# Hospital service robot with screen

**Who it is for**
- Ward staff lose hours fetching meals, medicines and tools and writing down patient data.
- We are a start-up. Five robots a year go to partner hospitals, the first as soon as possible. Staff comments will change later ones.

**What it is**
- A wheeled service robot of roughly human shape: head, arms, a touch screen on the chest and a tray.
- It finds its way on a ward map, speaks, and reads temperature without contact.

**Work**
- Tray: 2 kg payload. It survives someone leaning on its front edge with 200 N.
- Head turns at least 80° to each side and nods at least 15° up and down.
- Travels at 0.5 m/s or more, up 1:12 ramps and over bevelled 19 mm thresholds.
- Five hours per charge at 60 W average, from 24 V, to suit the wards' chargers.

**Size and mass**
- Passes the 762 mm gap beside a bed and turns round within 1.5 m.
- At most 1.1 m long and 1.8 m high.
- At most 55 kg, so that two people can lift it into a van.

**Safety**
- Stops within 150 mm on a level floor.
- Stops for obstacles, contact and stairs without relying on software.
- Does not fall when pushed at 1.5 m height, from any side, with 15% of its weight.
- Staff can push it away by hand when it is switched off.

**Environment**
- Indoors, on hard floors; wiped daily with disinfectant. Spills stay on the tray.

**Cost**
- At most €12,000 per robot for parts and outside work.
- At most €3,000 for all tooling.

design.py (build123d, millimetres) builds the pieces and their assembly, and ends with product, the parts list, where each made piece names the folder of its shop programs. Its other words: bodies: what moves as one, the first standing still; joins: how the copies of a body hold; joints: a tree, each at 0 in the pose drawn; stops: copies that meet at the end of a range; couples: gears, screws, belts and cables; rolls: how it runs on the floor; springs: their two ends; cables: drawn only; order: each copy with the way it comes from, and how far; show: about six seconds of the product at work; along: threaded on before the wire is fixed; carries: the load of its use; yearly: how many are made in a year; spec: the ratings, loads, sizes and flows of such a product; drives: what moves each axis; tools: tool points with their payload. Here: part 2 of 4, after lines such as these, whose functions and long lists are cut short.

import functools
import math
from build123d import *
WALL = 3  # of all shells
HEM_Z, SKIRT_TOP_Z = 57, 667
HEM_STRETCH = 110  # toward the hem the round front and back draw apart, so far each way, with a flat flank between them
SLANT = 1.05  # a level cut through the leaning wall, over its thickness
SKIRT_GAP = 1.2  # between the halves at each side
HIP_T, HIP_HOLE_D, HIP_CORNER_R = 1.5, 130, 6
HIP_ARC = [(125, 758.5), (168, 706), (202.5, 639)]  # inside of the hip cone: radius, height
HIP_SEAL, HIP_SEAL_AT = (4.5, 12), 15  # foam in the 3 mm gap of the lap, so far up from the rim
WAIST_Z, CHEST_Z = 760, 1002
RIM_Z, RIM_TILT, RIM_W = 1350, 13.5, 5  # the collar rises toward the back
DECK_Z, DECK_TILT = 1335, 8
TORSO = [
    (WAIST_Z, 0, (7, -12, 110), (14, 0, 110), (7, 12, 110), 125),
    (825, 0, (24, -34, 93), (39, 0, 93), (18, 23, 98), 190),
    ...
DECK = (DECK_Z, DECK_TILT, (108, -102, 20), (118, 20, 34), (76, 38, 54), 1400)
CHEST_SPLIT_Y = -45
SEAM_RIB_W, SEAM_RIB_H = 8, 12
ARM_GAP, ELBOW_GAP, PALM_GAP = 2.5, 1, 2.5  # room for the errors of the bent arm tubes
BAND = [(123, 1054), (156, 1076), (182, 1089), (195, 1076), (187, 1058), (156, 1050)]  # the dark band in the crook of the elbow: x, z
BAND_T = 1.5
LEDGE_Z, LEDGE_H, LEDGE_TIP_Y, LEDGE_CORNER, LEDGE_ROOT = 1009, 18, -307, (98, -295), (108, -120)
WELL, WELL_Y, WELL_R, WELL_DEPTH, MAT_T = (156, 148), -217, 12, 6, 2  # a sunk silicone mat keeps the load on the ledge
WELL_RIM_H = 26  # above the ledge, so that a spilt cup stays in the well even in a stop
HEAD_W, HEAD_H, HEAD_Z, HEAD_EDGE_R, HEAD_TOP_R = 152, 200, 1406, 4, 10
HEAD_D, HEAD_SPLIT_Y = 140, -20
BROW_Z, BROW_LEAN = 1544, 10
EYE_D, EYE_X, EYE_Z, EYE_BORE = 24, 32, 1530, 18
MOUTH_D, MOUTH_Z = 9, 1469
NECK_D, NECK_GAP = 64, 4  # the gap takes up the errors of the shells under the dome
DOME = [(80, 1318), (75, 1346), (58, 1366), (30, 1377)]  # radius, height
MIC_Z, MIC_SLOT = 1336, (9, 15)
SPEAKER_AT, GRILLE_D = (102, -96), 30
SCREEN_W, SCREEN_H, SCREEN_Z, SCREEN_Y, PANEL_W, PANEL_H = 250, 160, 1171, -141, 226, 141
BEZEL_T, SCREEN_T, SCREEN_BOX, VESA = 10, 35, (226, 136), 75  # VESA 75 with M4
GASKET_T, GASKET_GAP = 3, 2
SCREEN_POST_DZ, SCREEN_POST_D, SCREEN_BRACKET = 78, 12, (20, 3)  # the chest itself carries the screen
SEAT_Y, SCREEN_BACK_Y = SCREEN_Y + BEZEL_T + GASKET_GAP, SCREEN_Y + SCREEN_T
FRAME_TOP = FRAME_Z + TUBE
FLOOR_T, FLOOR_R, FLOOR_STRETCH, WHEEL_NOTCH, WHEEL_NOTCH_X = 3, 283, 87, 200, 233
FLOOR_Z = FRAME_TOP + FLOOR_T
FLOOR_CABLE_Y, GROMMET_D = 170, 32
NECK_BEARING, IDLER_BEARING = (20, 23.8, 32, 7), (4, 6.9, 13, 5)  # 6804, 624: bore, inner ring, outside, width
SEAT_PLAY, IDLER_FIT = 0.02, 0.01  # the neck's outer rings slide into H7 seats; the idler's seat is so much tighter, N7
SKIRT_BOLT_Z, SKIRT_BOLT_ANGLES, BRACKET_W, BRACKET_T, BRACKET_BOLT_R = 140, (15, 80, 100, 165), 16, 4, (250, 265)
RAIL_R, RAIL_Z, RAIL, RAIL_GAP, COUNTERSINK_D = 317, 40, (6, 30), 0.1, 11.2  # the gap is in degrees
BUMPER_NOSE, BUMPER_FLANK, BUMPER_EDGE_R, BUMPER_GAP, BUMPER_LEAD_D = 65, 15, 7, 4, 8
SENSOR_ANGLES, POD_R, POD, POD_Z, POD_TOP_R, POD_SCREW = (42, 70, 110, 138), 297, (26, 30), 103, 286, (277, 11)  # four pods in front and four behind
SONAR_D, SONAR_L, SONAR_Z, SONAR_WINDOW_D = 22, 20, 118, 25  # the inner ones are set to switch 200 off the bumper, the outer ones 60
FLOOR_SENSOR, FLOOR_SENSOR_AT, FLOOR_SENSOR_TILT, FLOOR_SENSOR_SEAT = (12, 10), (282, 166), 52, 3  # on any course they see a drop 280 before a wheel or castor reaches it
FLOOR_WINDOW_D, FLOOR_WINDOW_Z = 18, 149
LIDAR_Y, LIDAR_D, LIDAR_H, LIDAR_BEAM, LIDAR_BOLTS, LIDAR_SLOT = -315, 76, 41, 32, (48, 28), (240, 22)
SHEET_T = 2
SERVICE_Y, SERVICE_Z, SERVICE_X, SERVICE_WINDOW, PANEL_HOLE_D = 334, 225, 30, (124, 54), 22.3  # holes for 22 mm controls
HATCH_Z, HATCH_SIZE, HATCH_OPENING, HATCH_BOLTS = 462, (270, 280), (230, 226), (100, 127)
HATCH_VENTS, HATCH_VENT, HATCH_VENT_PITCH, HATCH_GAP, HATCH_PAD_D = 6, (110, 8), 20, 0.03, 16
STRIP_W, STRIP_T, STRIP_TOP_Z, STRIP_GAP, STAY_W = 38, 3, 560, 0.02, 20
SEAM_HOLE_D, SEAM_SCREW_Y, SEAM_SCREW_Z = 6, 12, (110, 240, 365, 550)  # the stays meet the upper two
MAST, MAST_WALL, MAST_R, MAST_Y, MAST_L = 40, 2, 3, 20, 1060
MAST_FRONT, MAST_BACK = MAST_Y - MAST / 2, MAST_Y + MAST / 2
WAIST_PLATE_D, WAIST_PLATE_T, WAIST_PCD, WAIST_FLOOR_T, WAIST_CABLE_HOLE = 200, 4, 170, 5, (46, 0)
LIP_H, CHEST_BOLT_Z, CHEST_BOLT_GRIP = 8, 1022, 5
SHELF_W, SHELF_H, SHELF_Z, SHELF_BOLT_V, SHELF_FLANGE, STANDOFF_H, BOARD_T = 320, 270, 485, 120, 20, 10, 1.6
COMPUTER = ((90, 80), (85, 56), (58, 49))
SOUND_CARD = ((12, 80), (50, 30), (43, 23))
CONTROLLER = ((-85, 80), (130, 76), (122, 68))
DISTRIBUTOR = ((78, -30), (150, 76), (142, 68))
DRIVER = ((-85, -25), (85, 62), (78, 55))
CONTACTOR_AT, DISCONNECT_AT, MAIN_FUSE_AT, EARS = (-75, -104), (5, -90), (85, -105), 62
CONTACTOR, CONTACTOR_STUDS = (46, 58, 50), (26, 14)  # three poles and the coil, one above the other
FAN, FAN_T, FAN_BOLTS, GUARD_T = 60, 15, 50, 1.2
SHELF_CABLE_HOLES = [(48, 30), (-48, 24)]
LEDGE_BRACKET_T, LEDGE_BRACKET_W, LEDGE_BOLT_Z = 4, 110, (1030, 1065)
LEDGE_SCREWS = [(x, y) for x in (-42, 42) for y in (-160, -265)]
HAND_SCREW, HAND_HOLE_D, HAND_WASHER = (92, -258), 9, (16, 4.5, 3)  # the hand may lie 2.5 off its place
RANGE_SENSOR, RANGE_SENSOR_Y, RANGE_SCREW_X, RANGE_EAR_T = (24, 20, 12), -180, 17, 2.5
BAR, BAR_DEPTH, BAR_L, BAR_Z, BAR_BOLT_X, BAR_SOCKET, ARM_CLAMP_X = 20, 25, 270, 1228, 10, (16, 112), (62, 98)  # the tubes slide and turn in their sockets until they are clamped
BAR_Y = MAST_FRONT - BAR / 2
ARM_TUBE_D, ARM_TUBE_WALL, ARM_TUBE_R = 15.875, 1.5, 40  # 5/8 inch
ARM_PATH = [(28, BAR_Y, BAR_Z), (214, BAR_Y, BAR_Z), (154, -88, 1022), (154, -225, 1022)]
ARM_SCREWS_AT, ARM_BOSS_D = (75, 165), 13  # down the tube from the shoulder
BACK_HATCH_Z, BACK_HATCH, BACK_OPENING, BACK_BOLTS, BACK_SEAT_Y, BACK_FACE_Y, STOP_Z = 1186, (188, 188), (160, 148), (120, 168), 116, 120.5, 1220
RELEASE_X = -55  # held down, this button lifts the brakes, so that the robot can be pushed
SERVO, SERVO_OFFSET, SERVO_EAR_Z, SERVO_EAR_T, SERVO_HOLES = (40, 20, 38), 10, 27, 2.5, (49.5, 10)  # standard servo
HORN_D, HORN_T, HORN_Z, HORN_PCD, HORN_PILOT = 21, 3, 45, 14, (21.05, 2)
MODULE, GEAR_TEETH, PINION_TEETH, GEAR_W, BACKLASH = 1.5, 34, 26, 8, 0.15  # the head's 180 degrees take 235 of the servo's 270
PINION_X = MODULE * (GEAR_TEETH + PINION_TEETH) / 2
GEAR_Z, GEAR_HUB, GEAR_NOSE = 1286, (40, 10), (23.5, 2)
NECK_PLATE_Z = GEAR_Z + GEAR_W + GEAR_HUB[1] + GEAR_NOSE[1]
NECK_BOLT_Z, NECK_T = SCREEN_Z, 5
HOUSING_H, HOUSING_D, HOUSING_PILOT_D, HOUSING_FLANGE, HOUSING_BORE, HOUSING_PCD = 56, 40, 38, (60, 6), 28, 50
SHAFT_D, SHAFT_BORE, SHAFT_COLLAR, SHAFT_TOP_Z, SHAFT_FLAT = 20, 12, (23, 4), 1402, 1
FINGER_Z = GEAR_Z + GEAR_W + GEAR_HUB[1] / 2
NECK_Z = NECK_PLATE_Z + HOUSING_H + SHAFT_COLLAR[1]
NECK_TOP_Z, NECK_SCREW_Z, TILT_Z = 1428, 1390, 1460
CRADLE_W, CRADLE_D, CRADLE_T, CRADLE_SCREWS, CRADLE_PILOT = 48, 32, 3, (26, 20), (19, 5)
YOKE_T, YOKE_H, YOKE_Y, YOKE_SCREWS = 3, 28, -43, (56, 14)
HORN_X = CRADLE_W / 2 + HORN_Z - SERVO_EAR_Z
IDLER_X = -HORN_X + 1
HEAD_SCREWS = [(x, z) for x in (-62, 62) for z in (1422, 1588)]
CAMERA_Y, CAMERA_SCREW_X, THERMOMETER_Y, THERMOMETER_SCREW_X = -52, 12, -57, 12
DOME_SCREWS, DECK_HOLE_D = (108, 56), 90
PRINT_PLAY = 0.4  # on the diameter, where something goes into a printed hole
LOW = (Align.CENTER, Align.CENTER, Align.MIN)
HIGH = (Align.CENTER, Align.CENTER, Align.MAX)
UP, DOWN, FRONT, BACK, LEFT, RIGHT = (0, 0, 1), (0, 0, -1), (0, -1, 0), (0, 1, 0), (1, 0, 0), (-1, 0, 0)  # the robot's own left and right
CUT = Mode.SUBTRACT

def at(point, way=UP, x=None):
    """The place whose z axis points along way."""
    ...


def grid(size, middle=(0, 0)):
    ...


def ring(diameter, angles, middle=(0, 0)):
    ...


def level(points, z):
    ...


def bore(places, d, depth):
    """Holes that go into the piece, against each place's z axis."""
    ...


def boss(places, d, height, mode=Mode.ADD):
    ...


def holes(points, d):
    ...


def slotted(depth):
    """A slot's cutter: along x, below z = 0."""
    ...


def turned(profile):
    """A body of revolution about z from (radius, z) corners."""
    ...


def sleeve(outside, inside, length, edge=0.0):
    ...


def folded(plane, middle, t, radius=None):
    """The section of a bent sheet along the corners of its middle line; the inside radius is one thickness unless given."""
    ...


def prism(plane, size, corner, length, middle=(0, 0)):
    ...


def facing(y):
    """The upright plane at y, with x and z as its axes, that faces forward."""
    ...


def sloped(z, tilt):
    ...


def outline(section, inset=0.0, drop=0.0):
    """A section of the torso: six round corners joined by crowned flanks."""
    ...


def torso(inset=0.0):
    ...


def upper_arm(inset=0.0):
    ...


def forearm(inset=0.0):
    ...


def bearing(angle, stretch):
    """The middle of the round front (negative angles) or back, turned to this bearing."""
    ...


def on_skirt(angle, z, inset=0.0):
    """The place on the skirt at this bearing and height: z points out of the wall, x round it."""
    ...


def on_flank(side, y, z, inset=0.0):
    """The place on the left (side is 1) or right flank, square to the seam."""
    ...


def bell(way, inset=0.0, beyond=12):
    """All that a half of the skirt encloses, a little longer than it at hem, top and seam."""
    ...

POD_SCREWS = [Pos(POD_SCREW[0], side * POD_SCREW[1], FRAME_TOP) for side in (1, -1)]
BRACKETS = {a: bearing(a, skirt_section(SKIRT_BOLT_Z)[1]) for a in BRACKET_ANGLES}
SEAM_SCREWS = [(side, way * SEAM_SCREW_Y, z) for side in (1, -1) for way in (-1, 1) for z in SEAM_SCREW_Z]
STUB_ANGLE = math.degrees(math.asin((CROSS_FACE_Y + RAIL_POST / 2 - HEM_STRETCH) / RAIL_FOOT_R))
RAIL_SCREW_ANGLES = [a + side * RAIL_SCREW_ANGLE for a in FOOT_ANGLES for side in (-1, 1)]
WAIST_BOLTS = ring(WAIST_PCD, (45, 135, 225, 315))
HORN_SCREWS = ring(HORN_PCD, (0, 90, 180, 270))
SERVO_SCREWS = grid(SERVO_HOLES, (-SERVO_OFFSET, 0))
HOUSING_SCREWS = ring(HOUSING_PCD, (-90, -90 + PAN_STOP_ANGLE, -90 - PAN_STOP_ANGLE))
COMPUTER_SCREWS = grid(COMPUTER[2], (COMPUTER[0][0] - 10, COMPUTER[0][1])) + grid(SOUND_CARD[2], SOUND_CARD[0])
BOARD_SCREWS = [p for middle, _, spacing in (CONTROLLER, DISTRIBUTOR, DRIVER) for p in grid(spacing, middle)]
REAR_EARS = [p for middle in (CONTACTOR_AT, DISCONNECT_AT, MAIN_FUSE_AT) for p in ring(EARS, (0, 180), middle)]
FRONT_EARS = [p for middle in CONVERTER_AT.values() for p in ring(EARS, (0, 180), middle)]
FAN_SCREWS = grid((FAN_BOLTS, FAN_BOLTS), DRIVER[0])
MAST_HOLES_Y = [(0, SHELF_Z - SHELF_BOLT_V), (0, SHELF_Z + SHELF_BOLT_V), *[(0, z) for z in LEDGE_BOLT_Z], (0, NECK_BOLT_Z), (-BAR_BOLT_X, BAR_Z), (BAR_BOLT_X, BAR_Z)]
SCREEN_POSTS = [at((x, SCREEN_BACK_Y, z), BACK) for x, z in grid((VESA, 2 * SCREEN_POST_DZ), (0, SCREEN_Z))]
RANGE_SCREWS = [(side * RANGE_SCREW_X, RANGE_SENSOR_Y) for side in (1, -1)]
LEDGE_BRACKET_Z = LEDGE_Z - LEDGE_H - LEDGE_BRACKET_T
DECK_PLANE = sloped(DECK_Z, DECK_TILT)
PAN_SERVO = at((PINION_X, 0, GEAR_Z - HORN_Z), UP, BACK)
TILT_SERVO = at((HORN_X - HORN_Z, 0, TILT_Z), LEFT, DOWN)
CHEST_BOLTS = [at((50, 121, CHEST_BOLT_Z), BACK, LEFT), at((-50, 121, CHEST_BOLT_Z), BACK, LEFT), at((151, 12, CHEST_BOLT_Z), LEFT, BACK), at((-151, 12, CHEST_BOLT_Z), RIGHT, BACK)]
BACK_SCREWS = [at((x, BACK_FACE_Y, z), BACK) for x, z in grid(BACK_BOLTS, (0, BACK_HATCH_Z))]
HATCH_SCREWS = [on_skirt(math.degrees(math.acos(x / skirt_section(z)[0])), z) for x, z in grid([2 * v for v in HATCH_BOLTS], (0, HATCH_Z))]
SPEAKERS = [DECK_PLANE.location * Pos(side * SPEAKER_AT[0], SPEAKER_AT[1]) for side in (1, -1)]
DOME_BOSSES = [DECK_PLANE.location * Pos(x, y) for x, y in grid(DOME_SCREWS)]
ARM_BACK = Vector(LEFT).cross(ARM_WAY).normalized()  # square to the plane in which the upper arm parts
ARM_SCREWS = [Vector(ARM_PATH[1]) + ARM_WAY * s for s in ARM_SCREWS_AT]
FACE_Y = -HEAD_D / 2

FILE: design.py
def make_ledge_bracket():
    t, tip = LEDGE_BRACKET_T, LEDGE_SCREWS[1][1] - 13
    web, arm, half = MAST_FRONT - t / 2, LEDGE_Z - LEDGE_H - t / 2, LEDGE_BRACKET_W / 2
    slot = slotted(t)
    with BuildPart() as bracket:
        extrude(folded(Plane.YZ, [(web, LEDGE_BOLT_Z[1] + 14), (web, arm), (tip, arm)], t), amount=half, both=True)
        with BuildSketch(Plane.XY.offset(arm)) as plan:
            Polygon((-25, 10), (-25, -20), (-half, -100), (-half, tip), (half, tip), (half, -100), (25, -20), (25, 10), align=None)
            fillet([v for v in plan.vertices() if v.Y < 0], 8)
            holes(LEDGE_SCREWS, 4.5)
            holes(RANGE_SCREWS, 3)  # M3
        extrude(amount=100, both=True, mode=Mode.INTERSECT)
        add([at((0, MAST_FRONT, z), BACK, UP) * slot for z in LEDGE_BOLT_Z], mode=CUT)  # so that it can be set down on the waist
    return bracket.part


def make_range_sensor():
    """It hangs under z = 0 and looks toward -y, 30 degrees down."""
    w, length, h = RANGE_SENSOR
    with BuildPart() as sensor:
        with BuildSketch(Plane.YZ):
            Polygon((length / 2, 0), (-length / 2, 0), (h * math.tan(math.radians(30)) - length / 2, -h), (length / 2, -h), align=None)
        extrude(amount=w / 2, both=True)
        add(prism(Plane.XY, (2 * RANGE_SCREW_X + 8, 10), 3, -RANGE_EAR_T))
        bore([(side * RANGE_SCREW_X, 0, 0) for side in (1, -1)], 3.4, RANGE_EAR_T)
    return sensor.part


def make_screen_bracket():
    """A flat strap from post to post across the screen's back; its wide holes let the screen find its recess."""
    with BuildPart() as bracket:
        with BuildSketch():
            RectangleRounded(SCREEN_BRACKET[0], 2 * SCREEN_POST_DZ + 16, 6)
            holes([(0, way * y) for way in (-1, 1) for y in (VESA / 2, SCREEN_POST_DZ)], 5)
        extrude(amount=SCREEN_BRACKET[1])
    return bracket.part


def make_shoulder_bar():
    """The sockets lie on the x axis, and z points at the mast."""
    front = BAR / 2 - BAR_DEPTH
    mouths = [at((side * BAR_L / 2, 0, 0), (side, 0, 0)) for side in (1, -1)]
    with BuildPart() as bar:
        with Locations((0, 0, BAR / 2)):
            Box(BAR_L, BAR, BAR_DEPTH, align=HIGH)
        bore(mouths, *BAR_SOCKET)
        with Locations(*mouths):
            Cone(BAR_SOCKET[0] / 2, BAR_SOCKET[0] / 2 + 1, 1, align=HIGH, mode=CUT)
        bore([(side * BAR_BOLT_X, 0, BAR / 2) for side in (1, -1)], 6.6, BAR_DEPTH)
        bore([at((side * x, 0, front), DOWN) for side in (1, -1) for x in ARM_CLAMP_X], 5, -front)  # M5
    return bar.part


# ================================================================ electronics
def make_electronics_shelf():
    side = SHELF_W / 2 - SHEET_T / 2
    with BuildPart() as shelf:
        extrude(folded(Plane.XZ, [(-side, -SHELF_FLANGE), (-side, SHEET_T / 2), (side, SHEET_T / 2), (side, -SHELF_FLANGE)], SHEET_T), amount=SHELF_H / 2, both=True)
        for points, d in (
            ([(0, -SHELF_BOLT_V), (0, SHELF_BOLT_V)], 6.6),
            (COMPUTER_SCREWS + BOARD_SCREWS + FAN_SCREWS, 4.2),  # clinch standoffs and M3 nuts
            (FRONT_EARS + REAR_EARS, 5.4),  # M4 clinch nuts
            (SHELF_CABLE_HOLES, GROMMET_D),
            (ring(26, range(0, 360, 60), DRIVER[0]) + ring(48, range(15, 360, 30), DRIVER[0]), 9),  # the fan blows through these
        ):
            bore(level(points, SHEET_T), d, SHEET_T)
    return shelf.part


def bare_board(size, spacing, hole_d=3.2, shift=0):
    with BuildPart() as board:
        with BuildSketch():
            RectangleRounded(*size, 3)
            holes(grid(spacing, (shift, 0)), hole_d)
        extrude(amount=BOARD_T)
    return board.part


def make_controller_board():
    return bare_board(*CONTROLLER[1:])


def make_distribution_board():
    return bare_board(*DISTRIBUTOR[1:])


def fitted(board, parts):
    with BuildPart() as unit:
        add(board)
        for x, y, *size in parts:
            with Locations((x, y, BOARD_T)):
                Box(*size, align=LOW)
    return unit.part


def make_computer():
    sockets = [(33, -19, 18, 14, 16), (33, -1, 18, 14, 16), (32, 18, 21, 16, 13.5), (-10, 24, 50, 5, 8.5), (-29, -25, 9, 7, 3.2), (-16, -25, 7, 7, 3.2), (10, -22, 7, 12, 6)]
    fins = [(x, 0, 1.5, 26, 12) for x in range(-22, 3, 4)]
    return fitted(bare_board(*COMPUTER[1:], 2.7, -10), sockets + fins + [(-10, 0, 26, 26, 4)])


def make_sound_card():
    sockets = [(0, 11, 30, 5, 8.5), (-10, -10, 8, 6, 7), (0, -10, 8, 6, 7), (11, -10, 10, 6, 7)]  # the computer's bus, two speakers, microphone
    return fitted(bare_board(*SOUND_CARD[1:], 2.7), sockets + [(0, 0, 6, 6, 1)])


def make_motor_driver():
    transistors = [(x, y, 9, 10, 4.5) for x in (-27, -16, 16, 27) for y in (-8, 6)]
    return fitted(bare_board(*DRIVER[1:]), transistors + [(0, -25, 60, 9, 12), (0, 26, 16, 6, 9), (0, -6, 12, 12, 18), (0, 9, 12, 12, 18)])


def eared(size, ear_w, studs=()):
    """A potted unit with two ears for M4."""
    with BuildPart() as unit:
        Box(*size, align=LOW)
        fillet(unit.edges().filter_by(Axis.Z), 3)
        add(prism(Plane.XY, (EARS + 12, ear_w), 4, 3))
        bore(level(ring(EARS, (0, 180)), 3), 4.5, 3)
        if studs:
            boss(level(studs, size[2] + 8), 6, 8)
    return unit.part


FUSE_STUDS, DISCONNECT_STUDS = [(17, 0), (-17, 0)], [(15, -8), (-15, -8), (0, 10)]  # in, out, return


def make_contactor():
    return eared(CONTACTOR, 18, [(side * CONTACTOR_STUDS[0] / 2, (row - 1.5) * CONTACTOR_STUDS[1]) for side in (1, -1) for row in range(4)])


def make_fuse_holder():
    return eared((50, 24, 18), 16, FUSE_STUDS)


def make_fan():
    with BuildPart() as fan:
        add(prism(Plane.XY, (FAN, FAN), 4, FAN_T))
        bore([(0, 0, FAN_T)], FAN - 3, FAN_T)
        Cylinder(13, FAN_T, align=LOW)
        with PolarLocations(20, 7), Locations(Location((0, 0, FAN_T / 2), (35, 0, 0))):
            Box(18, 13, 1)
        bore(level(grid((FAN_BOLTS, FAN_BOLTS)), FAN_T), 4.3, FAN_T)
    return fan.part


def make_fan_guard():
    with BuildPart() as guard:
        with BuildSketch():
            for d in range(FAN - 2, 10, -14):
                Circle(d / 2)
                Circle(d / 2 - 1.5, mode=CUT)
            with PolarLocations(0, 2, 45, 180):
                Rectangle(FAN_BOLTS * math.sqrt(2), 2)
            with GridLocations(FAN_BOLTS, FAN_BOLTS, 2, 2):
                Circle(3.6)
                Circle(1.7, mode=CUT)
        extrude(amount=GUARD_T)
    return guard.part


# ================================================================ screen
def make_screen():
    """The origin is the middle of the glass; z points at the viewer."""
    with BuildPart() as screen:
        add(prism(Plane.XY, (SCREEN_W, SCREEN_H), 4, -BEZEL_T))
        add(prism(Plane.XY, SCREEN_BOX, 6, -SCREEN_T))
        Box(PANEL_W + 2, PANEL_H + 2, 3, align=HIGH, mode=CUT)
        bore([at((x, y, -SCREEN_T), DOWN) for x, y in grid((VESA, VESA))], 4, 9)
    return screen.part


def make_screen_glass():
    with BuildPart() as glass:
        with Locations((0, 0, -0.5)):
            Box(PANEL_W, PANEL_H, 2.5, align=HIGH)
    return glass.part


def make_screen_gasket():
    with BuildPart() as gasket:
        with BuildSketch():
            RectangleRounded(SCREEN_W - 6, SCREEN_H - 6, 4)
            RectangleRounded(SCREEN_BOX[0] + 2, SCREEN_BOX[1] + 2, 6, mode=CUT)
        extrude(amount=GASKET_T)
    return gasket.part


# ================================================================ skirt and hip
def skirt_half(way, windows):
    outside, inside = bell(way), bell(way, WALL)
    cutters = [prism(Plane.XZ, size, corner, -way * 500, (0, z)) for size, corner, z in windows]
    pods = [bearing(way * a, FLOOR_STRETCH) for a in SENSOR_ANGLES]
    with BuildPart() as half:
        add(outside)
        add(inside, mode=CUT)
        with Locations((0, way * (250 + SKIRT_GAP / 2), HEM_Z)):
            Box(800, 500, SKIRT_TOP_Z - HEM_Z, align=LOW, mode=Mode.INTERSECT)
        add(cutters, mode=CUT)
        bore([on_skirt(way * a, SKIRT_BOLT_Z, -2) for a in SKIRT_BOLT_ANGLES], 5.5, 8)
        bore([behind_strip(side, y, z, -6) for side, y, z in SEAM_SCREWS if way * y > 0], SEAM_HOLE_D, 8)
        for d, z in ((SONAR_WINDOW_D, SONAR_Z), (FLOOR_WINDOW_D, FLOOR_WINDOW_Z)):
            bore([pod * at((POD_R + 35, 0, z), LEFT) for pod in pods], d, 50)
    return half.part


FRONT_WINDOWS = [(LIDAR_SLOT, 10, FLOOR_Z + LIDAR_BEAM)]  # size, corner radius, height
REAR_WINDOWS = [(SERVICE_WINDOW, 12, SERVICE_Z), (HATCH_OPENING, 20, HATCH_Z)]
HATCH_WINDOWS = [(HATCH_VENT, 3.5, HATCH_Z + HATCH_VENT_PITCH * k) for k in range(HATCH_VENTS)]


def make_skirt_front():
    return skirt_half(-1, FRONT_WINDOWS)


def make_skirt_rear():
    with BuildPart() as half:
        add(skirt_half(1, REAR_WINDOWS))
        bore([place * Pos(0, 0, 2) for place in HATCH_SCREWS], 5, 8)  # M4 inserts
    return half.part


def make_skirt_hatch():
    with BuildPart() as hatch:
        add(bell(1, -WALL - HATCH_GAP))
        add(bell(1, -HATCH_GAP), mode=CUT)
        add([prism(Plane.XZ, size, corner, -400, (0, z)) for size, corner, z in HATCH_WINDOWS], mode=CUT)
        add(prism(Plane.XZ, HATCH_SIZE, 24, -400, (0, HATCH_Z)), mode=Mode.INTERSECT)
        bore([place * Pos(0, 0, 5) for place in HATCH_SCREWS], 4.5, 8)
    return hatch.part


def make_hatch_pad():  # doubles the wall behind an insert
    return sleeve(HATCH_PAD_D, 5, WALL)


FLANK = Plane(on_flank(1, 0, HEM_Z))


def behind_strip(side, y, z, depth=STRIP_T):
    """The flat strip bears on the skirt with both edges."""
    return on_flank(side, STRIP_W / 2, z, WALL * SLANT * FLANK.z_dir.X + STRIP_GAP + depth) * Pos(side * (y - STRIP_W / 2), 0)


def on_seam(side, y, z):
    """Where the head of a seam screw bears."""
    strip = behind_strip(side, y, z, 0)
    return strip * Pos(0, 0, Plane(strip).to_local_coords(on_flank(side, abs(y) - BUTTON_HEAD[4][0] / 2, z).position).Z)


def make_seam_strip():
    top, foot_x = behind_strip(1, 0, STRIP_TOP_Z, STRIP_T / 2).position, RAIL_R - STRIP_T / 2
    knee = top + FLANK.y_dir * ((foot_x - top.X) / FLANK.y_dir.X)
    with BuildPart() as strip:
        extrude(folded(Plane.XZ, [(top.X, top.Z), (knee.X, knee.Z), (foot_x, RAIL_Z - RAIL[1] / 2)], STRIP_T), amount=STRIP_W / 2, both=True)
        bore([behind_strip(side, y, z, 0) for side, y, z in SEAM_SCREWS if side > 0], CLINCH_NUT[4][0], STRIP_T)
        bore([on_rail(0, RAIL[0])], CLINCH_NUT[5][0], STRIP_T)
    return strip.part


def skirt_stay(bolt_z, seam_z):
    """A flat bar across the front of the mast, with a tab bent back at each end to lie behind a seam strip."""
    t, seat = STRIP_T, behind_strip(1, MAST_FRONT, seam_z).position
    neck = [seat - FLANK.z_dir * STAY_W + FLANK.y_dir * (way * STAY_W / 2) for way in (-1, 1)]
    drop = 1.5 * (bolt_z - seam_z) + STAY_W  # it passes over the converters' leads before it dips
    with BuildPart() as stay:
        extrude(folded(Plane(seat, FLANK.z_dir, FLANK.y_dir), [(-STAY_W, -t / 2), (-t / 2, -t / 2), (-t / 2, STRIP_W / 2)], t), amount=STAY_W / 2, both=True)
        with BuildSketch(facing(MAST_FRONT)):
            under, over = ([(0, bolt_z + way * STAY_W / 2), (p.X - drop + way * (bolt_z - seam_z) / 8, bolt_z + way * STAY_W / 2), (p.X, p.Z)] for way, p in zip((-1, 1), neck))
            Polygon(*under, *over[::-1], align=None)
        extrude(amount=t)
        bore([behind_strip(1, SEAM_SCREW_Y, seam_z)], CLINCH_NUT[4][0], t)
        mirror(about=Plane.YZ)
        bore([at((0, MAST_FRONT, bolt_z), BACK)], 6.6, t)
    return stay.part


def make_lower_stay():
    return skirt_stay(SHELF_Z - SHELF_BOLT_V, SEAM_SCREW_Z[2])


def make_upper_stay():
    return skirt_stay(SHELF_Z + SHELF_BOLT_V, SEAM_SCREW_Z[3])


def on_rail(angle, inset=0.0):
    """The place on the outside of the bumper rails at this bearing; 0 and 180 are the middles of the flanks."""
    return bearing(angle, HEM_STRETCH) * at((RAIL_R + RAIL[0] - inset, 0, RAIL_Z), LEFT, BACK)


# Each rail runs round one end and along one flank, from a post's foot to the opposite one, where it shares the foot with the other rail
RAIL_ARCS = (180 - STUB_ANGLE - RAIL_GAP, STUB_ANGLE - RAIL_GAP)
RAIL_START = Plane(on_rail(180 - RAIL_ARCS[0], RAIL[0] / 2))
RAIL_HOLES = [a for a in RAIL_SCREW_ANGLES if a > STUB_ANGLE or a < STUB_ANGLE - 180] + [180]


def make_bumper_rail():
    seats, r = [on_rail(a) for a in RAIL_HOLES], RAIL_R + RAIL[0] / 2
    with BuildPart() as rail:
        with BuildLine(Plane.XY.offset(RAIL_Z)) as path:
            CenterArc((0, HEM_STRETCH), r, 180 - RAIL_ARCS[0], RAIL_ARCS[0])
            Line((-r, HEM_STRETCH), (-r, -HEM_STRETCH))
            CenterArc((0, -HEM_STRETCH), r, 180, RAIL_ARCS[1])
        with BuildSketch(Plane(RAIL_START.origin, RAIL_START.z_dir, RAIL_START.x_dir)):
            Rectangle(*RAIL)
        sweep(path=path.wire())
        bore(seats, 5.5, RAIL[0] + 1)
        with Locations(*seats):
            Cone(2.5, COUNTERSINK_D / 2, COUNTERSINK_D / 2 - 2.5, align=HIGH, mode=CUT)
        bore([on_rail(90)], BUMPER_LEAD_D, RAIL[0] + 1)
    return rail.part


def make_bumper():
    """A foam crescent round one end of the hoop, thin along the flanks."""
    r = RAIL_R + RAIL[0]
    with BuildPart() as bumper:
        with BuildSketch(Plane.XY.offset(RAIL_Z)):
            SlotCenterToCenter(2 * (HEM_STRETCH + BUMPER_NOSE - BUMPER_FLANK), 2 * (r + BUMPER_FLANK), rotation=90)
        extrude(amount=RAIL[1] / 2, both=True)
        fillet(bumper.faces().filter_by(Axis.Z).edges(), BUMPER_EDGE_R)
        with BuildSketch():
            SlotCenterToCenter(2 * HEM_STRETCH, 2 * r, rotation=90)
        extrude(amount=HEM_Z, mode=CUT)
        split(bisect_by=facing(BUMPER_GAP / 2), keep=Keep.BOTTOM)
    return bumper.part


SONAR_SEAT = at((POD_R, 0, SONAR_Z), LEFT)
FLOOR_SENSOR_PLACE = at((FLOOR_SENSOR_AT[0], 0, FLOOR_SENSOR_AT[1]), Vector(DOWN).rotate(Axis.Y, -FLOOR_SENSOR_TILT), BACK)
FLOOR_SENSOR_TAIL = (FLOOR_SENSOR_PLACE * Pos(0, 0, -FLOOR_SENSOR_SEAT)).position


def make_sensor_pod():
    """It hangs under the floor plate on the x axis; the sonar looks out level, and the floor sensor above it out and down, over the bumper."""
    back = POD_R - POD[0]
    face = [(FLOOR_SENSOR_PLACE * Pos(0, way * (FLOOR_SENSOR[0] / 2 + 4))).position for way in (-1, 1)]
    with BuildPart() as pod:
        with BuildSketch(Plane.XZ):
            Polygon((back, FRAME_TOP), (back, POD_Z), (POD_R, POD_Z), (POD_R, 2 * SONAR_Z - POD_Z), *[(p.X, p.Z) for p in face], (POD_TOP_R, FRAME_TOP), align=None)
        extrude(amount=POD[1] / 2, both=True)
        fillet(pod.edges().filter_by(Axis.Z).group_by(Axis.X)[0], 2)
        bore([SONAR_SEAT], SONAR_D + PRINT_PLAY, POD[0])
        bore([FLOOR_SENSOR_PLACE], FLOOR_SENSOR[0] + PRINT_PLAY, FLOOR_SENSOR_SEAT)
        bore([at((back, 0, FLOOR_SENSOR_TAIL.Z), RIGHT)], 6, FLOOR_SENSOR_AT[0] - back)  # for its lead
        bore(POD_SCREWS, 2.3, 8)
    return pod.part


def make_sonar():
    r = SONAR_D / 2
    return turned([(0, -SONAR_L), (r - 3, -SONAR_L), (r, -14), (r, 0), (r + 1.5, 0), (r + 1.5, 1), (r - 1, 2), (r - 3, 2), (r - 3, 1.5), (0, 1.5)])


def make_floor_sensor():
    with BuildPart() as sensor:
        Cylinder(FLOOR_SENSOR[0] / 2, FLOOR_SENSOR[1], align=LOW)
        bore([(x, 0, FLOOR_SENSOR[1]) for x in (-2.5, 2.5)], 3, 1)
    return sensor.part


def skirt_bracket(angle, sag):
    """It stands on the x axis and leans as the skirt does at this bearing; its flat leg bears on the round wall with both edges."""
    seat = BRACKETS[angle].inverse() * on_skirt(angle, SKIRT_BOLT_Z, WALL) * Pos(0, 0, -sag)
    middle, along, top_z = (seat * Pos(0, 0, -BRACKET_T / 2)).position, Plane(seat).y_dir, FRAME_TOP - BRACKET_T / 2
    knee, toe = middle + along * ((top_z - middle.Z) / along.Z), middle - along * BRACKET_W / 2
    with BuildPart() as bracket:
        extrude(folded(Plane.XZ, [(BRACKET_BOLT_R[0] - 8, top_z), (knee.X, knee.Z), (toe.X, toe.Z)], BRACKET_T), amount=BRACKET_W / 2, both=True)
        bore([(r, 0, FRAME_TOP) for r in BRACKET_BOLT_R] + [seat], 5, BRACKET_T)  # M5
    return bracket.part


def make_skirt_bracket():
    return skirt_bracket(SKIRT_BOLT_ANGLES[1], 0.11)


def make_flank_bracket():
    return skirt_bracket(SKIRT_BOLT_ANGLES[0], 0.3)


def hip_mandrel(centre_r=0.0):
    """The inside of the hip cone, from its flat top down to its rim."""
    with BuildLine() as line:
        Line((centre_r, HIP_ARC[0][1]), HIP_ARC[0])
        ThreePointArc(*HIP_ARC)
    return line.wire().fillet_2d(HIP_CORNER_R, [line.vertices().sort_by_distance(HIP_ARC[0])[0]])


def make_hip_cone():
    inside = hip_mandrel(HIP_HOLE_D / 2).order_edges()
    lift = lambda edge, u: edge @ u + Vector(-(edge % u).Y, (edge % u).X) * HIP_T
    with BuildPart() as cone:
        with BuildSketch(Plane.XZ):
            with BuildLine():
                add(inside)
                Polyline(inside[0] @ 0, lift(inside[0], 0), lift(inside[0], 1))
                for edge in inside[1:]:
                    ThreePointArc(*[lift(edge, u) for u in (0, 0.5, 1)])
                Line(lift(inside[-1], 1), inside[-1] @ 1)
            make_face()
        revolve(axis=Axis.Z)
        bore(level(WAIST_BOLTS, WAIST_Z), 5.5, HIP_T)
    return cone.part


def make_hip_seal():
    """Stuck inside the cone's rim; the skirt squeezes it by a third."""
    rim = hip_mandrel().order_edges()[-1]
    low, high = (rim @ (1 - (HIP_SEAL_AT + way * HIP_SEAL[1] / 2) / rim.length) for way in (-1, 1))
    inward = (high - low).normalized().rotate(Axis.Z, 90) * HIP_SEAL[0]
    return turned([(p.X, p.Y) for p in (low, high, high + inward, low + inward)])


# ================================================================ waist, chest and ledge
def band_of(section, outer, inner, drop, height):
    return Solid.extrude(Face(outline(section, outer, drop), [outline(section, inner, drop)]), (0, 0, height))


def between(solid, low, high):
    return solid.split(Plane.XY.offset(low), Keep.TOP).split(Plane.XY.offset(high), Keep.BOTTOM)


def make_waist():
    joint, lugs = TORSO[3], [place * Pos(0, 0, -CHEST_BOLT_GRIP) for place in CHEST_BOLTS]
    with BuildPart() as waist:
        add(torso().split(Plane.XY.offset(CHEST_Z), Keep.BOTTOM))
        add(between(torso(WALL), WAIST_Z + WAIST_FLOOR_T, CHEST_Z + 5), mode=CUT)
        add(band_of(joint, 1.5, 2 * WALL + 0.4, 6, 6))
        add(band_of(joint, WALL + 0.4, 2 * WALL + 0.4, 0, LIP_H))  # pilot for the chest
        for lug in lugs:
            with Locations(lug * Pos(0, 0, -6)):
                Box(16, 16, 12)
            with Locations(Pos(0, 0, -16) * lug * Pos(0, 0, -6)):
                Box(16, 20, 12)
        bore(lugs, 6, 12)  # M5 inserts
        with Locations((0, -130, LEDGE_BRACKET_Z)):  # the ledge's bracket rests in this notch, over the range sensor's lead
            Box(LEDGE_BRACKET_W + 1, 40, 40, align=LOW, mode=CUT)
            Box(6, 40, 9, align=HIGH, mode=CUT)
        bore([(0, 0, WAIST_Z + WAIST_FLOOR_T)], HIP_HOLE_D + 2, WAIST_FLOOR_T)
        bore(level(WAIST_BOLTS, WAIST_Z + WAIST_FLOOR_T), 5.5, WAIST_FLOOR_T)
    return waist.part


def back_prism(size, corner, y):
    return prism(facing(y), size, corner, -40, (0, BACK_HATCH_Z))

@functools.cache
def chest():
    """The whole chest, from which its three segments are cut."""
    rim = TORSO[-1]
    dish = Solid.make_loft([outline(DECK), outline(rim, RIM_W, -0.2)])
    under_dish = Solid.make_loft([outline(DECK, -1.5, WALL / math.cos(math.radians(DECK_TILT))), outline(rim, 1.2, WALL)])
    with BuildPart() as ribs:  # bonding flanges
        with Locations((0, CHEST_SPLIT_Y, CHEST_BOLT_Z + 12)):
            Box(500, SEAM_RIB_W, 400, align=LOW)
        with Locations((0, 110, CHEST_BOLT_Z + 12)):
            Box(SEAM_RIB_W, 60, 400, align=LOW)
        add(torso(SEAM_RIB_H), mode=CUT)
    with BuildPart() as room:
        add(torso(WALL).split(Plane.XY.offset(CHEST_Z - 5), Keep.TOP).split(sloped(RIM_Z - WALL - 1, RIM_TILT), Keep.BOTTOM))
        add(under_dish, mode=CUT)
        add(ribs.part, mode=CUT)
        add(prism(facing(SEAT_Y + 6), (SCREEN_W + 8, SCREEN_H + 8), 6, 20, (0, SCREEN_Z)), mode=CUT)
        add(back_prism([v + 8 for v in BACK_HATCH], 16, BACK_SEAT_Y - 4), mode=CUT)
        boss([place * Pos(0, 0, 10) for place in BACK_SCREWS], 12, 25, CUT)
        boss([place * Pos(0, 0, 10) for place in CHEST_BOLTS], 16, 10 + CHEST_BOLT_GRIP, CUT)
    with BuildPart() as shell:
        add(torso().split(Plane.XY.offset(CHEST_Z), Keep.TOP))
        add(dish, mode=CUT)
        add(room.part, mode=CUT)
        add(prism(facing(SEAT_Y), (SCREEN_W + 1, SCREEN_H + 1), 4.5, 20, (0, SCREEN_Z)), mode=CUT)
        add(prism(facing(SEAT_Y), (SCREEN_W - 5, SCREEN_H - 5), 4, -5, (0, SCREEN_Z)))  # seat for the screen's gasket
        add(prism(facing(SEAT_Y), [v + 1.5 for v in SCREEN_BOX], 6.5, -14, (0, SCREEN_Z)), mode=CUT)
        boss(SCREEN_POSTS, SCREEN_POST_D, SCREEN_BACK_Y - SEAT_Y - 1)
        bore(SCREEN_POSTS, 5, 11)  # M4 inserts
        add(back_prism([v + 1 for v in BACK_HATCH], 14.5, BACK_SEAT_Y), mode=CUT)
        add(back_prism(BACK_OPENING, 10, BACK_SEAT_Y - 20), mode=CUT)
        bore(BACK_SCREWS, 5, 15)  # M4 inserts
        bore([place * Pos(0, 0, 10) for place in CHEST_BOLTS], 11, 10)
        bore(CHEST_BOLTS, 5.5, CHEST_BOLT_GRIP)
        bore([at((side * 200, BAR_Y, BAR_Z), (side, 0, 0)) for side in (1, -1)], ARM_TUBE_D + 7, 50)
        bore([DECK_PLANE.location], DECK_HOLE_D, 2 * WALL)
        bore(DOME_BOSSES, 4.5, 2 * WALL)
        bore(SPEAKERS, GRILLE_D, 1)
        bore([place * Pos(*p) for place in SPEAKERS for p in [(0, 0)] + ring(11, range(0, 360, 60)) + ring(22, range(0, 360, 30))], 3, 2 * WALL)
    return shell.part


def chest_segment(size, middle):
    with BuildPart() as segment:
        add(chest())
        with Locations((*middle, CHEST_Z - 10)):
            Box(*size, 420, align=LOW, mode=Mode.INTERSECT)
    return segment.part


def make_chest_front():
    return chest_segment((500, 200), (0, CHEST_SPLIT_Y - 100))


def make_chest_left():
    return chest_segment((250, 200), (125, CHEST_SPLIT_Y + 100))


def make_chest_right():
    return chest_segment((250, 200), (-125, CHEST_SPLIT_Y + 100))


def make_chest_hatch():
    button, release = (at((x, BACK_FACE_Y, STOP_Z), BACK) for x in (0, RELEASE_X))
    with BuildPart() as pocket:
        add(back_prism(BACK_OPENING, 10, BACK_SEAT_Y - 5))
        add(torso(WALL), mode=Mode.INTERSECT)
        boss([button * Pos(0, 0, 20)], 54, 50, CUT)
        boss([release * Pos(0, 0, 20)], 38, 50, CUT)
    with BuildPart() as hatch:
        add(back_prism(BACK_HATCH, 14, BACK_SEAT_Y))
        add(torso(), mode=Mode.INTERSECT)
        add(pocket.part, mode=CUT)
        bore([button * Pos(0, 0, 10)], 46, 10)
        bore([release * Pos(0, 0, 10)], 32, 10)
        bore([button, release], PANEL_HOLE_D, 10)
        bore([place * Pos(0, 0, 10) for place in BACK_SCREWS], 9, 10)
        bore(BACK_SCREWS, 4.5, 10)
        add([prism(facing(BACK_SEAT_Y - 5), (100, 4), 1.9, -20, (0, z)) for z in range(1126, 1180, 10)], mode=CUT)  # vents
    return hatch.part


def ledge_plan(z, grow=0.0):
    (x0, y0), (x1, y1) = LEDGE_ROOT, LEDGE_CORNER
    with BuildSketch(Plane.XY.offset(z)) as plan:
        with BuildLine():
            Polyline((-x1 - grow, y1 - grow), (-x0 - grow, y0), (x0 + grow, y0), (x1 + grow, y1 - grow))
            ThreePointArc((x1 + grow, y1 - grow), (0, LEDGE_TIP_Y - grow), (-x1 - grow, y1 - grow))
        make_face()
    return plan.sketch


HAND_SCREWS = [(side * HAND_SCREW[0], HAND_SCREW[1]) for side in (1, -1)]


def make_ledge():
    under = LEDGE_Z - LEDGE_H
    sockets, hands = ([at((x, y, under), DOWN) for x, y in points] for points in (LEDGE_SCREWS, HAND_SCREWS))
    floor = LEDGE_Z - WELL_DEPTH
    with BuildPart() as pocket:
        extrude(ledge_plan(under, -WALL), amount=floor - WALL - under, dir=UP)
        with Locations((0, -120, under)):
            Box(300, 40, LEDGE_H, align=LOW, mode=CUT)
        with Locations(*[(x, -200, under) for x in {x for x, _ in LEDGE_SCREWS}]):
            Box(WALL, 300, LEDGE_H, align=LOW, mode=CUT)
        boss(sockets, 14, LEDGE_H, CUT)
        boss(hands, HAND_WASHER[0] + 5, LEDGE_H, CUT)
    with BuildPart() as ledge:
        extrude(ledge_plan(under), amount=LEDGE_H, dir=UP)
        fillet(ledge.edges().filter_by(GeomType.CIRCLE), 2.5)
        add(prism(Plane.XY.offset(floor), (WELL[0] + 2 * WALL, WELL[1] + 2 * WALL + 30), WELL_R + WALL, WELL_DEPTH + WELL_RIM_H, (0, WELL_Y + 15)))  # the rim runs on to the chest
        add(pocket.part, mode=CUT)
        add(prism(Plane.XY.offset(floor), WELL, WELL_R, WELL_DEPTH + WELL_RIM_H, (0, WELL_Y)), mode=CUT)
        fillet(ledge.edges().group_by(Axis.Z)[-1], 1)
        add(torso(-0.6), mode=CUT)
        bore(sockets, 5, 9.5)  # M4 inserts
        bore(hands, HAND_HOLE_D, LEDGE_H)
    return ledge.part


def make_ledge_mat():
    return prism(Plane.XY, [side - 1 for side in WELL], WELL_R - 0.5, MAT_T)


def make_hand_washer():
    return sleeve(*HAND_WASHER)


# ================================================================ arms
def make_left_arm_tube():
    with BuildPart() as tube:
        with BuildLine() as path:
            FilletPolyline(*ARM_PATH, radius=ARM_TUBE_R)
        with BuildSketch(Plane(ARM_PATH[0], z_dir=LEFT)):
            Circle(ARM_TUBE_D / 2)
            Circle(ARM_TUBE_D / 2 - ARM_TUBE_WALL, mode=CUT)
        sweep(path=path.wire())
        bore([at(p + ARM_BACK * 10, ARM_BACK) for p in ARM_SCREWS], 4.2, 20)
    return tube.part


def mirrored(part):
    with BuildPart() as other:
        add(part)
        mirror(about=Plane.YZ, mode=Mode.REPLACE)
    return other.part


def make_right_arm_tube():
    return mirrored(make_left_arm_tube())


@functools.cache
def band_window(grow=0.0):
    middle = sum((Vector(p) for p in BAND), Vector()) / len(BAND)
    points = [Vector(p) + (Vector(p) - middle).normalized() * grow for p in BAND]
    with BuildPart() as window:
        with BuildSketch(facing(-100)):
            with BuildLine():
                Spline(*points[:3])
                ThreePointArc(*points[2:5])
                Spline(*points[4:], points[0])
            make_face()
        extrude(amount=70)
    return window.part


@functools.cache
def upper_arm_shell():
    seats = [at(p, ARM_BACK) for p in ARM_SCREWS]
    with BuildPart() as posts:  # they close on the tube from both sides
        boss([place * Pos(0, 0, 90) for place in seats], ARM_BOSS_D, 180)
        boss([place * Pos(0, 0, ARM_TUBE_D / 2) for place in seats], ARM_BOSS_D, ARM_TUBE_D, CUT)
    with BuildPart() as room:
        add(upper_arm(WALL))
        add(posts.part, mode=CUT)
    with BuildPart() as shell:
        add(upper_arm())
        add(room.part, mode=CUT)
        add(torso(-ARM_GAP), mode=CUT)
        bore([place * Pos(0, 0, 90) for place in seats], 8, 90 - ARM_TUBE_D / 2 - 7)
        bore([place * Pos(0, 0, 20) for place in seats], 4.5, 20)
        bore([place * Pos(0, 0, -ARM_TUBE_D / 2) for place in seats], 5, 11)  # M4 inserts
    return shell.part


ARM_PARTING = Plane(ARM_PATH[1], z_dir=ARM_BACK)


@functools.cache
def make_left_arm_front():
    with BuildPart() as recess:
        add(band_window())
        add(upper_arm(BAND_T + 0.05), mode=CUT)
    with BuildPart() as half:
        add(upper_arm_shell())
        split(bisect_by=ARM_PARTING, keep=Keep.BOTTOM)
        add(recess.part, mode=CUT)
        bore([at(ARM_PATH[3], FRONT)], ARM_TUBE_D + 1, 110)
        add(prism(facing(SEAT_Y + 8), (SCREEN_W + 2, SCREEN_H + 2), 5, 40, (0, SCREEN_Z)), mode=CUT)
    return half.part


@functools.cache
def make_left_arm_back():
    with BuildPart() as half:
        add(upper_arm_shell())
        split(bisect_by=ARM_PARTING, keep=Keep.TOP)
    return half.part


@functools.cache
def make_left_elbow_band():
    with BuildPart() as band:
        add(band_window(-PRINT_PLAY))
        add(upper_arm(), mode=Mode.INTERSECT)
        add(upper_arm(BAND_T), mode=CUT)
    return band.part


@functools.cache
def make_left_forearm():
    socket, root = at(ARM_PATH[3], BACK), -158
    thumb = at((*HAND_SCREW, LEDGE_Z), DOWN)
    with BuildPart() as room:
        add(forearm(WALL))
        boss([at((ARM_PATH[3][0], root, ARM_PATH[3][2]), BACK)], ARM_TUBE_D + 7, 160, CUT)
        with Locations((ARM_PATH[3][0], root - 80, ARM_PATH[3][2])):
            Box(200, 160, WALL, mode=CUT)
            Box(WALL, 160, 200, mode=CUT)
        with Locations((120, HAND_SCREW[1] - 22, LEDGE_Z)):
            Box(200, 64, 200, mode=CUT)
        extrude(ledge_plan(LEDGE_Z + WALL, WALL + PALM_GAP), amount=60, dir=DOWN, mode=CUT)
    with BuildPart() as arm:
        add(forearm())
        add(room.part, mode=CUT)
        add(upper_arm(-ELBOW_GAP), mode=CUT)
        extrude(ledge_plan(LEDGE_Z, PALM_GAP), amount=60, dir=DOWN, mode=CUT)  # the palm lies beside the ledge, the thumb on it
        with Locations((0, LEDGE_TIP_Y, LEDGE_Z)):
            Box(2 * (LEDGE_CORNER[0] + PALM_GAP), 40, 60, align=HIGH, mode=CUT)
        with Locations((0, WELL_Y, LEDGE_Z)):  # the thumb ends beside the well's rim
            Box(WELL[0] + 2 * (WALL + PALM_GAP), 200, 100, mode=CUT)
        bore([socket * Pos(0, 0, 100)], ARM_TUBE_D + PRINT_PLAY, 102)
        bore([thumb], 5, 11)  # M4 insert
    return arm.part


def make_right_arm_front():
    return mirrored(make_left_arm_front())


def make_right_arm_back():
    return mirrored(make_left_arm_back())


def make_right_elbow_band():
    return mirrored(make_left_elbow_band())


def make_right_forearm():
    return mirrored(make_left_forearm())


# ================================================================ neck
MIC_Y = -73  # face of the microphone, behind its slot


def dome_body(inset):
    points = [(r - inset * (k < 3), z - inset * (0, 0.4, 0.7, 1)[k]) for k, (r, z) in enumerate(DOME)]
    with BuildPart() as body:
        with BuildSketch(Plane.XZ):
            with BuildLine():
                Spline(*points)
                Polyline(points[-1], (0, points[-1][1]), (0, points[0][1]), points[0])
            make_face()
        revolve(axis=Axis.Z)
    return body.part


def make_dome():
    feet = [place * Rot(180, 0, 0) for place in DOME_BOSSES]
    with BuildPart() as room:
        add(dome_body(WALL))
        boss(feet, 12, 60, CUT)
        boss([at((0, MIC_Y + 7, MIC_Z), BACK)], 19, 20, CUT)
    with BuildPart() as dome:
        add(dome_body(0))
        add(room.part, mode=CUT)
        split(bisect_by=DECK_PLANE)
        bore([(0, 0, DOME[-1][1] + 1)], NECK_D + 2 * NECK_GAP, 12)
        bore(feet, 5, 10)  # M4 inserts
        add(prism(facing(MIC_Y), MIC_SLOT, 4, 20, (0, MIC_Z)), mode=CUT)
        bore([at((0, MIC_Y + 7, MIC_Z), BACK)], 16 + PRINT_PLAY, 7)
    return dome.part


def make_microphone():
    with BuildPart() as microphone:
        Cylinder(8, 7, align=LOW)
    return microphone.part


def make_speaker():
    return turned([(0, -15), (10, -15), (10, -8), (18, -3), (18, 0), (15.5, 0), (6, -4), (0, -3)])


def make_neck_bracket():
    t, half, foot = NECK_T, HOUSING_FLANGE[0] / 2, NECK_BOLT_Z - 12
    web, top, tab = MAST_BACK + t / 2, NECK_PLATE_Z + t / 2, GEAR_Z - HORN_Z + SERVO_EAR_Z + SERVO_EAR_T + t / 2
    knee, brow = tab + 2 * t, top - 2 * t
    tab_x = (half + t, PINION_X + 21)
    with BuildPart() as bracket:
        extrude(folded(Plane.YZ, [(web, knee), (web, top), (-half - 3, top)], t), amount=half, both=True)
        extrude(folded(Plane.YZ.offset(tab_x[0]), [(web, knee), (web, tab), (-SERVO[0] - 2, tab)], t), amount=tab_x[1] - tab_x[0], dir=LEFT)
        with BuildSketch(facing(MAST_BACK + t)):
            Polygon((-MAST / 2, foot), (MAST / 2, foot), (half, BAR_Z), (half, knee), (tab_x[1], knee), (tab_x[1], brow), (-half, brow), (-half, BAR_Z), align=None)
        extrude(amount=t, dir=FRONT)
        bore([at((x, MAST_BACK + t, z), BACK) for x, z in MAST_HOLES_Y[-3:]], 6.6, t)
        bore([(0, 0, top + t / 2)], HOUSING_PILOT_D + 0.4, t)
        bore(level(HOUSING_SCREWS, top + t / 2), 4, t)  # M4
        servo_window(PAN_SERVO * Pos(0, 0, SERVO_EAR_T + t), t)  # it hangs under the tab, so that its screws are in reach with the pinion on
    return bracket.part


def servo_window(place, t):
    """Wide enough to shift the servo on its screws, which sets the pan gears' mesh."""
    with Locations(place * Pos(-SERVO_OFFSET, 0, SERVO_EAR_Z)):
        Box(SERVO[0] + 1.2, SERVO[1] + 1.2, t, align=HIGH, mode=CUT)
    bore([place * Pos(x, y, SERVO_EAR_Z) for x, y in SERVO_SCREWS], 3, t)  # M3


def make_neck_housing():
    seat, w = (NECK_BEARING[2] + SEAT_PLAY) / 2, NECK_BEARING[3]
    pilot, flange, body, way, flange_z = HOUSING_PILOT_D / 2, HOUSING_FLANGE[0] / 2, HOUSING_D / 2, HOUSING_BORE / 2, NECK_T + HOUSING_FLANGE[1]
    with BuildPart() as housing:
        add(turned([
            (seat, 0.5), (seat + 0.5, 0), (pilot - 0.5, 0), (pilot, 0.5), (pilot, NECK_T), (flange, NECK_T), (flange, flange_z), (body, flange_z), (body, HOUSING_H - 0.5),
            (body - 0.5, HOUSING_H), (seat + 0.5, HOUSING_H), (seat, HOUSING_H - 0.5), (seat, HOUSING_H - w), (way, HOUSING_H - w), (way, w), (seat, w),
        ]))
        bore(level(HOUSING_SCREWS, flange_z), 4.5, HOUSING_FLANGE[1])
    return housing.part


SHAFT_L = SHAFT_TOP_Z - GEAR_Z
SHAFT_COLLAR_AT = NECK_PLATE_Z + HOUSING_H - GEAR_Z


def make_neck_shaft():
    with BuildPart() as shaft:
        add(sleeve(SHAFT_D, SHAFT_BORE, SHAFT_L, 0.5))
        with Locations((0, 0, SHAFT_COLLAR_AT)):
            Cylinder(SHAFT_COLLAR[0] / 2, SHAFT_COLLAR[1], align=LOW)
            Cylinder(SHAFT_BORE / 2, SHAFT_COLLAR[1], align=LOW, mode=CUT)
        with Locations(at((0, SHAFT_FLAT - SHAFT_D / 2, FINGER_Z - GEAR_Z), FRONT, UP)):  # flat for the gear's screw
            Box(8, SHAFT_D, 3, align=LOW, mode=CUT)
        bore([at((0, SHAFT_D / 2, NECK_SCREW_Z - GEAR_Z), BACK)], 4, SHAFT_D / 2)  # M4
    return shaft.part


def gear_outline(teeth):
    """Involute teeth of 20 degrees, one of them on the x axis."""
    pitch = MODULE * teeth / 2
    base, tip, root = pitch * math.cos(math.radians(20)), pitch + MODULE, pitch - 1.25 * MODULE
    involute = lambda r: math.tan(a := math.acos(min(base / r, 1))) - a
    half = lambda r: (math.pi * MODULE / 2 - BACKLASH) / (2 * pitch) + involute(pitch) - involute(r)
    polar = lambda r, a: Vector(r * math.cos(a), r * math.sin(a))
    radii, step, edges = [root + (tip - root) * k / 4 for k in range(5)], 2 * math.pi / teeth, []
    for a in (k * step for k in range(teeth)):
        edges += [
            Edge.make_spline([polar(r, a - half(r)) for r in radii]),
            Edge.make_three_point_arc(polar(tip, a - half(tip)), polar(tip, a), polar(tip, a + half(tip))),
            Edge.make_spline([polar(r, a + half(r)) for r in radii[::-1]]),
            Edge.make_three_point_arc(polar(root, a + half(root)), polar(root, a + step / 2), polar(root, a + step - half(root))),
        ]
    return Face(Wire(edges))


GEAR_H = NECK_PLATE_Z - GEAR_Z
GEAR_BORE = SHAFT_D + 0.04


def make_pan_gear():
    with BuildPart() as gear:
        extrude(gear_outline(GEAR_TEETH), amount=GEAR_W, dir=UP)
        Cylinder(GEAR_HUB[0] / 2, GEAR_W + GEAR_HUB[1], align=LOW)
        Cylinder(GEAR_NOSE[0] / 2, GEAR_H, align=LOW)  # bears on the lower bearing's inner ring only
        bore([(0, 0, GEAR_H)], GEAR_BORE, GEAR_H)
        bore([at((0, -GEAR_HUB[0] / 2, FINGER_Z - GEAR_Z), FRONT)], 4, GEAR_HUB[0] / 2)  # M4
    return gear.part


PINION_W = GEAR_W + HORN_PILOT[1]


def make_pan_pinion():
    with BuildPart() as pinion:
        extrude(gear_outline(PINION_TEETH), amount=PINION_W, dir=UP)
        bore([at((0, 0, 0), DOWN)], *HORN_PILOT)  # centres it on the horn
        bore([(0, 0, PINION_W)], 6, PINION_W)
        bore(level(HORN_SCREWS, PINION_W), 3.2, PINION_W)
    return pinion.part


def make_servo():
    with BuildPart() as servo:
        add(prism(Plane.XY, SERVO[:2], 1.5, SERVO[2], (-SERVO_OFFSET, 0)))
        add(prism(Plane.XY.offset(SERVO_EAR_Z), (SERVO_HOLES[0] + 6, SERVO[1] - 1), 1.5, SERVO_EAR_T, (-SERVO_OFFSET, 0)))
        boss([(0, 0, SERVO[2] + 1.5)], 13, 1.5)
        bore([(0, 0, SERVO[2] + 1.5)], 5.96, 9.5)
        bore(level(SERVO_SCREWS, SERVO_EAR_Z + SERVO_EAR_T), 4.2, SERVO_EAR_T)
    return servo.part


def make_servo_horn():
    with BuildPart() as horn:
        boss([(0, 0, HORN_Z)], HORN_D, HORN_T)
        boss([(0, 0, HORN_Z)], 9, HORN_Z - SERVO[2] - 1.55)
        boss([(0, 0, HORN_Z)], 5.9, HORN_Z - SERVO[2] + 8)
        bore(level(HORN_SCREWS, HORN_Z), 3, HORN_T)
    return horn.part


NECK_SCREW = at((0, SHAFT_BORE / 2 + 10, NECK_SCREW_Z), BACK)


def make_neck_post():
    with BuildPart() as pocket:
        with Locations((0, 0, NECK_Z)):
            Cylinder(NECK_D / 2 - WALL, NECK_TOP_Z - NECK_Z - 12, align=LOW)
            Cylinder(SHAFT_D / 2 + 5, NECK_TOP_Z - NECK_Z, align=LOW, mode=CUT)
            Box(13, NECK_D, 200, mode=CUT)
    with BuildPart() as post:
        boss([(0, 0, NECK_TOP_Z)], NECK_D, NECK_TOP_Z - NECK_Z)
        fillet(post.edges().group_by(Axis.Z)[-1], 3)
        add(pocket.part, mode=CUT)
        bore([at((0, 0, NECK_Z), DOWN)], SHAFT_D + 0.3, SHAFT_TOP_Z - NECK_Z + 0.5)
        boss([(0, 0, NECK_TOP_Z + CRADLE_PILOT[1])], *CRADLE_PILOT)  # pilots the cradle and keeps the cables off its edge
        bore([(0, 0, NECK_TOP_Z + CRADLE_PILOT[1])], SHAFT_BORE + 3, NECK_TOP_Z - NECK_Z)
        bore([NECK_SCREW * Pos(0, 0, 20)], 8, 20)
        bore([NECK_SCREW], 4.3, 10)
        bore(level(grid(CRADLE_SCREWS), NECK_TOP_Z), 4, 8)  # M3 inserts
    return post.part


# ================================================================ head
def make_tilt_cradle():
    t = CRADLE_T
    leg, foot = CRADLE_W / 2 - t / 2, NECK_TOP_Z + t / 2
    with BuildPart() as cradle:
        extrude(folded(Plane.XZ, [(-leg, TILT_Z + 10), (-leg, foot), (leg, foot), (leg, TILT_Z + SERVO[0] + 1)], t), amount=CRADLE_D / 2, both=True)
        bore([(0, 0, NECK_TOP_Z + t)], CRADLE_PILOT[0] + PRINT_PLAY, t)
        bore(level(grid(CRADLE_SCREWS), NECK_TOP_Z + t), 3.4, t)
        bore([at((-CRADLE_W / 2, 0, TILT_Z), RIGHT)], 4.5, t)  # the idler is set in line with the servo here
        servo_window(TILT_SERVO, t)
    return cradle.part


def make_head_yoke():
    """The origin is on the tilt axis."""
    leg, web = HORN_X + YOKE_T / 2, YOKE_Y + YOKE_T / 2
    with BuildPart() as yoke:
        extrude(folded(Plane.XY, [(-leg, YOKE_H / 2), (-leg, web), (leg, web), (leg, YOKE_H / 2)], YOKE_T), amount=YOKE_H / 2, both=True)
        fillet(yoke.edges().filter_by(Axis.X).group_by(Axis.Y)[-1], 10)
        bore([at((-HORN_X - YOKE_T, 0, 0), RIGHT)], IDLER_BEARING[2] - IDLER_FIT, YOKE_T)
        bore([at((HORN_X + YOKE_T, y, z), LEFT) for y, z in HORN_SCREWS], 3.2, YOKE_T)
        bore([at((x, YOKE_Y + YOKE_T, z), BACK) for x, z in grid(YOKE_SCREWS)], 3.4, YOKE_T)
    return yoke.part


IDLER_SPACER = (6.5, 4.2, -CRADLE_W / 2 - IDLER_X)


def make_idler_spacer():
    return sleeve(*IDLER_SPACER)


@functools.cache
def head_body(inset=0.0):
    top, lean = HEAD_Z + HEAD_H - inset, math.tan(math.radians(BROW_LEAN))
    front, back = FACE_Y + inset, HEAD_D / 2 - inset
    with BuildPart() as body:
        with BuildSketch(Plane.YZ) as side:
            Polygon((front, HEAD_Z + inset), (back, HEAD_Z + inset), (back, top), (front + (top - BROW_Z) * lean, top), (front, BROW_Z), align=None)
            brow = side.vertices().sort_by_distance((front, BROW_Z))[0]
            fillet(brow, 30)
            fillet(side.vertices().group_by(Axis.Y)[-1], HEAD_TOP_R - inset)
            fillet(side.vertices().group_by(Axis.Y)[0], HEAD_EDGE_R + 2 - inset)
        extrude(amount=HEAD_W / 2 - inset, both=True)
        fillet(body.faces().filter_by(Axis.X).edges(), HEAD_EDGE_R - inset)
    return body.part


HEAD_POSTS = [at((x, HEAD_SPLIT_Y, z), BACK) for x, z in HEAD_SCREWS]
EYES = [at((x, FACE_Y, EYE_Z), FRONT) for x in (-EYE_X, EYE_X)]
YOKE_POSTS = [at((x, YOKE_Y, z), BACK) for x, z in grid(YOKE_SCREWS, (0, TILT_Z))]
CAMERA_POSTS = [at((x, CAMERA_Y, EYE_Z), BACK) for x in (-CAMERA_SCREW_X, CAMERA_SCREW_X)]
THERMOMETER_POSTS = [at((x, THERMOMETER_Y, MOUTH_Z), BACK) for x in (-THERMOMETER_SCREW_X, THERMOMETER_SCREW_X)]
HEAD_SCREW_GRIP = 5


@functools.cache
def head_shell():
    with BuildPart() as room:
        add(head_body(WALL))
        boss([place * Pos(0, 0, 100) for place in HEAD_POSTS], 10, 200, CUT)
        boss(YOKE_POSTS, 9, 40, CUT)
        boss(CAMERA_POSTS + THERMOMETER_POSTS, 7, 30, CUT)
    with BuildPart() as shell:
        add(head_body())
        add(room.part, mode=CUT)
        add(prism(Plane.XY.offset(HEAD_Z), (NECK_D + 4, 114), NECK_D / 2, WALL), mode=CUT)  # the neck's way as the head nods
    return shell.part
